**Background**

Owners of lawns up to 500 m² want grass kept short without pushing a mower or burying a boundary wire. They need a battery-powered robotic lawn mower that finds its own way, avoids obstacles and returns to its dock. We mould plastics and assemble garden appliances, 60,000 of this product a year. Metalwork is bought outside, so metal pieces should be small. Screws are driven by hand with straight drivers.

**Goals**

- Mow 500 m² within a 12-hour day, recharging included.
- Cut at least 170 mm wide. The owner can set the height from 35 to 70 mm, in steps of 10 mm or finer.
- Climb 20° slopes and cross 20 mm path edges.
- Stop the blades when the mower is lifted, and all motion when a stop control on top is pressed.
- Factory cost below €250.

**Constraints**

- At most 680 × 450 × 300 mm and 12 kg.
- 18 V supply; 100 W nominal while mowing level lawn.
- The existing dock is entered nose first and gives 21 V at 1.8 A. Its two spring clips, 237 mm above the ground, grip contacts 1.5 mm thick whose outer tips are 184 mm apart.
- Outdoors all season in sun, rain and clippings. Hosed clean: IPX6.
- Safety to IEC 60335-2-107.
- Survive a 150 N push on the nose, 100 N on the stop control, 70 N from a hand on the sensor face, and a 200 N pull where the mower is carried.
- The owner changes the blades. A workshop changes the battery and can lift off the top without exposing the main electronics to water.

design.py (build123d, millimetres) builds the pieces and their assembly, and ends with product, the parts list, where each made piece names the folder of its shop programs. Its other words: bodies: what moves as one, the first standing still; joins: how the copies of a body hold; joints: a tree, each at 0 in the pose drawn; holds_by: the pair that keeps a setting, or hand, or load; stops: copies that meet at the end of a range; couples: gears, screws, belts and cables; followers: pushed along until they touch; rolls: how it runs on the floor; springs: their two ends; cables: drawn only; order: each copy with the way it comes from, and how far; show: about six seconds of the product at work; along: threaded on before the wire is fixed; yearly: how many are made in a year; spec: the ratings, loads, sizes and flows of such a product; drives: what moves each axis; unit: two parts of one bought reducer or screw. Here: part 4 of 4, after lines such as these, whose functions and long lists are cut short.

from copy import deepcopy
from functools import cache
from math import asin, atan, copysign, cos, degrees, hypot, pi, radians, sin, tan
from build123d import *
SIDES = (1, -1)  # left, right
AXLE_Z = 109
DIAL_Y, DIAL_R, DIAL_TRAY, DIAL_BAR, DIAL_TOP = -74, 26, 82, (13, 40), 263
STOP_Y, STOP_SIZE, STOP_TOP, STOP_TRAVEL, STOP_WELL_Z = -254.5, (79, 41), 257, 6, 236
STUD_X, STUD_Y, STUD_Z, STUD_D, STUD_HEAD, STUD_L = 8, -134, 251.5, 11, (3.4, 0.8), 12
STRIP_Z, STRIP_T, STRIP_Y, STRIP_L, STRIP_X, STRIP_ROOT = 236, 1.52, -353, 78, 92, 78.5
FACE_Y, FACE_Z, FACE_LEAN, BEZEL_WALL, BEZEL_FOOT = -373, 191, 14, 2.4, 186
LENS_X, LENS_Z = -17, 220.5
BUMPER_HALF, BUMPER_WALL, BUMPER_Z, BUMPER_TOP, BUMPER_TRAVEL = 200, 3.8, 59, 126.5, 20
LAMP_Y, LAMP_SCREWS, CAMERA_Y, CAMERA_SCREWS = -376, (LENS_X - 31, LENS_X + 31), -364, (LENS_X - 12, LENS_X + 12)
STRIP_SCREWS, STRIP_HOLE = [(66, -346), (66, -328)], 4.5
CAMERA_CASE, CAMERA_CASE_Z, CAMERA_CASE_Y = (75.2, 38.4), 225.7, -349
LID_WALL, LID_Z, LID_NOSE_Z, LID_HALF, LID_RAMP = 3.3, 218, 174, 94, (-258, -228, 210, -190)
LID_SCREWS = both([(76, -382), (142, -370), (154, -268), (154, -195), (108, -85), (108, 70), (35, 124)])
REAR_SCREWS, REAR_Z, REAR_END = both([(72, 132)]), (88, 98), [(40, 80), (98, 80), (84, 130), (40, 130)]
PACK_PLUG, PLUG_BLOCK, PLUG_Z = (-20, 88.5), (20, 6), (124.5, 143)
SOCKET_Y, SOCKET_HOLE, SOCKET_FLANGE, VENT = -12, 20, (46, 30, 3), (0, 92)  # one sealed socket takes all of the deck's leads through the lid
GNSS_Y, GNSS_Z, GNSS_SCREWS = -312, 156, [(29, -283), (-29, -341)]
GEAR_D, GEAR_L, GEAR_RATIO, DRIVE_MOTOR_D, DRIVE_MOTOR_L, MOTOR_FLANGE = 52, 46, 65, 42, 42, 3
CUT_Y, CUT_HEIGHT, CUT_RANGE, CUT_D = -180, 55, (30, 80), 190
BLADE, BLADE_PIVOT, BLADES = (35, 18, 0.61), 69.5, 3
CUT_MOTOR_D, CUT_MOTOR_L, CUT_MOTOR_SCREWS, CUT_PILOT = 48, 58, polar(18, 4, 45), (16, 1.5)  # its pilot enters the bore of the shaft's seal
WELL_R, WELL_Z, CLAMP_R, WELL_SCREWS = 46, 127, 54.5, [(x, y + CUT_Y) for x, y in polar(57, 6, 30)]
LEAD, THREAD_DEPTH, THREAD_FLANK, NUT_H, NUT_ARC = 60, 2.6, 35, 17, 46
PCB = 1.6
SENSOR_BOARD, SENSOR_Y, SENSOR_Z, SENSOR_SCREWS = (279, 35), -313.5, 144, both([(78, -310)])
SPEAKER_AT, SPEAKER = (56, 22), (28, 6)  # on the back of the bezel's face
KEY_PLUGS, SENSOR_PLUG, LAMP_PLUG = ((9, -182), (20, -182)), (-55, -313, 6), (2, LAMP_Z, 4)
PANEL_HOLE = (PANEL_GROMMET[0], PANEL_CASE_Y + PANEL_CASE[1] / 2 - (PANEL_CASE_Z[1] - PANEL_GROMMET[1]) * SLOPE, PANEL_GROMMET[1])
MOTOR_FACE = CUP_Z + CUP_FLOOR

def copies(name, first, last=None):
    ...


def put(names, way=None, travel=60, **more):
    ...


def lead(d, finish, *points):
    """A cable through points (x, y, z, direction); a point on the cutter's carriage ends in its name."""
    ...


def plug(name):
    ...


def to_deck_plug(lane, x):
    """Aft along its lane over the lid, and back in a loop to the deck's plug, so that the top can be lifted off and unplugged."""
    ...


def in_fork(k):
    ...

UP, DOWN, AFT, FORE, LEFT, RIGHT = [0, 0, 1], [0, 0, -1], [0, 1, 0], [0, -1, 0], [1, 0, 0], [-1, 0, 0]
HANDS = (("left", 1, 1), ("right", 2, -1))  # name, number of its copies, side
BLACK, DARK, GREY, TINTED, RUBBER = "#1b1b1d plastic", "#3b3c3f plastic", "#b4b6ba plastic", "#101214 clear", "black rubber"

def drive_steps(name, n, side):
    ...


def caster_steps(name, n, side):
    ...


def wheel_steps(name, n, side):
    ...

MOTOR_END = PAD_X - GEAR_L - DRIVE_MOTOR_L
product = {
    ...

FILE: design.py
    # Rails: +18V from the pack through a 10 A fuse and the power switch, 6 A in work; 21 V 1.8 A from the dock's strips through fuse, diode and charge
    # switch; +5V 1.5 A from a step-down converter, and through a 1 A fuse to the deck; +3V3 0.5 A from a regulator.
    # The middle key or the dock wakes the mower, and the controller holds the power switch shut. Switched off, nothing draws on the pack.
    # Each wheel motor (1.4 A, 2.6 A peak) and the cutter motor (3.3 A, 4.6 A peak) has a three-phase bridge of MOSFET pairs on the main board; one cable
    # carries its phases and Hall sensors, and a wheel motor's also its brake's cores. The bridges slow the motors by shorting the windings.
    # Each wheel motor's brake is held open by 0.11 A from the main board, and closes without it.
    # The stop key's two magnets, south pole up, each hold a Hall switch on the key board on (52 mT at rest, under 15 after 3 of its 6 mm). If either goes
    # off, also by a broken core or a lost magnet, a latch cuts all bridges' upper MOSFETs and the brakes' current until the controller starts anew.
    # Each lift magnet, south pole up, holds a Hall switch on the sensor board on (over 27 mT down to 8 mm of drop, under 5 from 11). When either has been off
    # for 0.2 s a gate cuts the blades, not the wheels. A tilt sensor on the main board does the same beyond 25 degrees.
    # Two linear Hall sensors read the bumper's magnets, south pole up, through the tub's wall (5.4 mT at rest, 6.6 after 3 mm, 7 to 9 beyond). The springs
    # take 1.4 J over the 20 mm, which is the mower's energy at 0.5 m/s.
    # Camera and speaker go to the vision module and its amplifier, the patch antenna to the satellite receiver; the camera's cable also has the lamp's cores.
    # The pack plugs itself into the connector in its bay's roof.
    "cables": [
        *(lead(6, RUBBER, (side * (MOTOR_END + 7), DRIVE_MOTOR_D / 2, AXLE_Z, AFT), (side * 46, 40, AXLE_Z, [side, 0, 0]), (side * 62, 40, AXLE_Z, [side, 0, 0]),
               (side * 86, 62, 122, [0, 1, 0.9]), (side * 86, 73, 150, UP), (side * 86, 73, 160, UP), (side * 78, 56.5, 178.5, [-side, -2, 0]), (side * 70, 40, 160, DOWN),
               plug(f"{name} motor")) for name, _, side in HANDS),
        lead(6, RUBBER, (0, CUT_Y, CUT_HEIGHT + MOTOR_FACE + CUT_MOTOR_L, UP, "carriage"), (0, CUT_Y, CUT_HEIGHT + 94, UP, "carriage"),
             (20, CUT_Y, CUT_HEIGHT + 114, LEFT, "carriage"), (42, CUT_Y, CUT_HEIGHT + 114, LEFT, "carriage"),
             (78, -140, 172, AFT), in_fork(0), (74, -48, 186, AFT), (70, -14, 186, AFT), (70, 6, 166, DOWN), plug("cutter motor")),
        lead(5, "red rubber", (*PACK_PLUG, PLUG_Z[1] + 6, UP), (*PACK_PLUG, 162, UP), (-6, 82, 177.5, [1, -0.5, 0]), (8, 75, 162, DOWN), plug("battery")),
        lead(4, "grey rubber", (*SENSOR_PLUG[:2], SENSOR_Z + PCB + SENSOR_PLUG[2], UP), (-63, -303, 164.5, [-4, 5, 0]), (-71, -293, 151.5, DOWN), (-74, -293, 134, DOWN),
             in_fork(1), in_fork(2), (-74, -75, 128, [0.2, 1, 0.5]), (-70, -56, 152, UP), (-70, -43, 165, AFT), (-70, -30, 152, DOWN), plug("sensors")),
        lead(1.37, RUBBER, (22.5, GNSS_Y, GNSS_Z + 4, LEFT), (52, -292, 152, [1, 0.5, -1.5]), in_fork(3), in_fork(4), (58, -70, 130, [-0.4, 1, 0.6]),
             (31, -42, 158, AFT), (33, -16, 158, AFT), plug("antenna")),
        lead(7, "grey rubber", (0, SOCKET_Y, LID_Z - 10, DOWN), (0, SOCKET_Y + 22, 186, AFT), (0, 42, 186, AFT), (23.5, 65.5, 186, LEFT), (47, 42, 186, FORE),
             (47, -2, 186, FORE), (47, -24, 164, DOWN), plug("deck")),
        lead(4, "grey rubber", (PANEL_HOLE[0], KEY_PLUGS[0][1] + 3, PANEL_HOLE[2] - 0.2, AFT), (PANEL_HOLE[0], PANEL_HOLE[1] - 5, PANEL_HOLE[2], AFT),
             (PANEL_HOLE[0], PANEL_HOLE[1] + 4, PANEL_HOLE[2], AFT), (33, -122, 226, [1, 1, 0]), *to_deck_plug(41, 9)),
        lead(4, "grey rubber", (SPEAKER_AT[0], -370.2, 214.4, AFT), (52, -300, 222, AFT), (50, -230, 228, AFT), *to_deck_plug(50, 4.5)),
        *(lead(4, colour, (side * STRIP_SCREWS[1][0], STRIP_SCREWS[1][1] + 16, STRIP_Z - 2.2, AFT), (side * 60, -230, 228, AFT), *to_deck_plug(side * 59, x))
          for side, colour, x in ((1, "red rubber", 0), (-1, RUBBER, -4.5))),
        lead(4, "blue rubber", (LENS_X, CAMERA_Y + PCB + 3, LENS_Z, AFT), (LENS_X, CAMERA_CASE_Y + 5, LENS_Z, AFT), (-50, -285, 224, AFT), (-50, -230, 228, AFT),
             *to_deck_plug(-50, -9)),
        *(lead(1.2, colour, (LAMP_PLUG[0] + u, LAMP_Y + PCB + LAMP_PLUG[2], LAMP_PLUG[1], AFT), (LAMP_PLUG[0] - 6 + u, -354.5, 229, [-1, 0.2, -1]),
               (LENS_X + 3.6, CAMERA_Y + PCB + 3, LENS_Z + 1 - u, FORE)) for u, colour in ((-0.7, "red rubber"), (0.7, RUBBER))),
        *(lead(1.5, RUBBER, (side * (STUD_X + 16), STUD_Y, STUD_Z - 5.7, [side, 0, 0]), (side * 33, STUD_Y + 6, 239, [0, 1, -1]), *to_deck_plug(side * 35, side * 12.6))
          for side in SIDES),
    ],
    "order": [
        put("Tub-1"), put("Battery connector-1", UP, 40), put(copies("Connector screw", 1, 2), UP, 30),
        *(step for hand in HANDS for step in drive_steps(*hand)),
        *(step for hand in HANDS for step in caster_steps(*hand)),
        put(copies("Guide rod", 1, 2), UP), put("Detent spring-1", UP), put("Detent ball-1", UP), put("Bellows-1", UP, 90), put("Clamp ring-1", UP, 100),
        put(copies("Clamp screw", 1, len(WELL_SCREWS)), UP),
        {"group": "carriage", "steps": [put("Carriage-1"), put(["Guide bush-1", "Guide bush-3"], DOWN, 20), put(["Guide bush-2", "Guide bush-4"], UP, 20),
                                        put(["Cutter seal-1", *copies("Motor O-ring", 1, 4)], UP, 120),
                                        put("Height drum-1", DOWN, 100, lead=LEAD, at=[0, DIAL_Y, 0])]},
        put("@carriage", UP, 150), put(["Cutter stator-1", "Cutter rotor-1"], UP, 130), put("Shield-1", DOWN), put(copies("Motor screw", 1, 4), DOWN, 40),
        put("Hub-1", DOWN, 30), put("Hub screw-1", DOWN, 30), put("Set screw-1", FORE, 15),
        {"group": "main board", "steps": [put("Main board-1"), put(["Vision module-1", "Radio antenna-1", "Wi-Fi antenna-1"], UP, 20), put("Thermal pad-1", UP, 20),
                                          put("Heat sink-1", UP, 30), put(copies("Heat sink screw", 1, 2), DOWN, 20)]},
        put("@main board", UP, 120), put(copies("Main board screw", 1, 4), UP), put("Sensor board-1", UP), put(copies("Sensor board screw", 1, 2), UP),
        put("Satellite antenna-1", UP), put(copies("Antenna screw", 1, 2), UP), put("Main seal-1", UP, 120),
        {"group": "lid", "steps": [
            put("Lid-1"), put(["Vent-1", "Drum seal-1", "Socket O-ring-1", "Left arch liner-1", "Right arch liner-1"], UP, 70), put("Lid socket-1", UP, 30),
            put([*copies("Socket screw", 1, 2), *copies("Liner screw", 1, 4)], UP, 30)]},
        put("@lid", UP, 130), put(copies("Lid screw", 1, len(LID_SCREWS)), DOWN, 40), put("Dial-1", UP, 50), put("Deck plug-1", UP, 30),
        {"group": "camera head", "steps": [
            put("Bezel-1"), put("Camera window-1", FORE, 30), put("Lamp lens-1", AFT, 40), put("Speaker-1", AFT, 30), put("Lamp board-1", AFT, 30),
            put(copies("Lamp screw", 1, 2), AFT, 30),
            put(["Camera-1", "Camera lens-1"], AFT, 30), put(copies("Camera screw", 1, 2), AFT, 30), put("Camera cover-1", AFT, 40), put("Grommet-2", AFT, 20)]},
        {"group": "deck", "steps": [
            put("Deck-1"), put(copies("Strip insert", 1, 4), DOWN, 30), put("Charging strip-1", LEFT, 40), put("Charging strip-2", RIGHT, 40),
            put(copies("Rain stud", 1, 2), UP, 20), put(copies("Ring terminal", 1, 4), DOWN, 30),
            put([*copies("Strip screw", 1, 4), *copies("Stud nut", 1, 2)], DOWN, 30), put("@camera head", FORE, 50), put(copies("Bezel screw", 1, 2), DOWN, 30),
            put("Key board-1", DOWN, 40), put(copies("Key board screw", 1, 4), DOWN, 30), put("Key film-1", UP, 20), put("Panel gasket-1", DOWN, 40),
            {"group": "panel cover", "steps": [put("Panel cover-1"), put("Grommet-1", AFT, 20)]}, put("@panel cover", DOWN, 50),
            put(copies("Panel screw", 1, 4), DOWN, 30),
            put(copies("Key spring", 1, 2), UP, 30), put("Stop key-1", UP, 60),
            {"group": "yoke", "steps": [put("Stop yoke-1"), put(copies("Stop magnet", 1, 2), UP, 20)]}, put("@yoke", DOWN, 40), put(copies("Key screw", 1, 2), DOWN, 30)]},
        {"group": "top", "steps": [put("Shell-1"), put("@deck", UP, 130), put(copies("Deck screw", 1, 6), DOWN, 90)]},
        put("@top", UP, 150), put(copies("Shell screw", 1, 4), DOWN, 40), put(copies("Tail screw", 1, 2), DOWN, 90),
        {"group": "bumper", "steps": [put("Bumper-1"), put(copies("Bumper magnet", 1, 2), UP, 20), put(copies("Magnet screw", 1, 2), UP, 20),
                                      put(copies("Bumper spring", 1, 2), AFT, 30)]},
        put("@bumper", path=[[0, 0, -24], [0, -360, 0]]), put(copies("Bumper washer", 1, 4), DOWN, 30), put(copies("Bumper screw", 1, 4), DOWN, 30),
        put("Rear cover-1", DOWN, 70), put(copies("Rear cover screw", 1, 2), DOWN),
        put("Battery-1", DOWN, 80), {"group": "hatch", "steps": [put("Battery hatch-1"), put(["Hatch gasket-1", "Battery pad-1"], UP, 20)]}, put("@hatch", DOWN, 30),
        put(copies("Hatch screw", 1, 4), DOWN, 30),
        *(step for hand in HANDS for step in wheel_steps(*hand)),
        {"group": "disc", "steps": [put("Disc-1"), put(copies("Blade insert", 1, BLADES), DOWN, 20), put(copies("Blade", 1, BLADES), DOWN, 20),
                                    put(copies("Blade screw", 1, BLADES), DOWN, 20)]},
        put("@disc", DOWN, 40), put(copies("Disc washer", 1, BLADES), DOWN, 20), put(copies("Disc screw", 1, BLADES), DOWN, 30),
    ],
    "show": [
        {"move": {"dial": -120}, "seconds": 1.2}, {"light": True, "seconds": 0.3}, {"move": {"disc": 1440, "roll": 500}, "seconds": 2.4, "steady": True},
        {"move": {"bumper": BUMPER_TRAVEL}, "seconds": 0.3},
        {"move": {"bumper": 0, "roll": 300, "disc": 2160, "left swivel.turn": 180, "right swivel.turn": 180}, "seconds": 1.2},
        {"move": {"stop key": STOP_TRAVEL}, "seconds": 0.3}, {"move": {"stop key": 0, "dial": 90}, "seconds": 1},
    ],
    "spec": {"size": [400, 600, 263], "grams": 10600, "volts": 18, "watts": 100, "ip": 46,
             "loads": [{"joint": "left wheel", "newton_metres": 8}, {"joint": "bumper", "newtons": 150},
                       {"on": "Stop key-1", "newtons": 100, "way": DOWN, "at": [0, STOP_Y, STOP_TOP]},
                       {"on": "Bezel-1", "newtons": 70, "way": AFT, "at": [55, FACE_Y - 3.5, 205]},
                       {"on": "Rear cover-1", "newtons": 200, "way": AFT, "at": [0, 138, REAR_Z[0] + 13]}]},
}
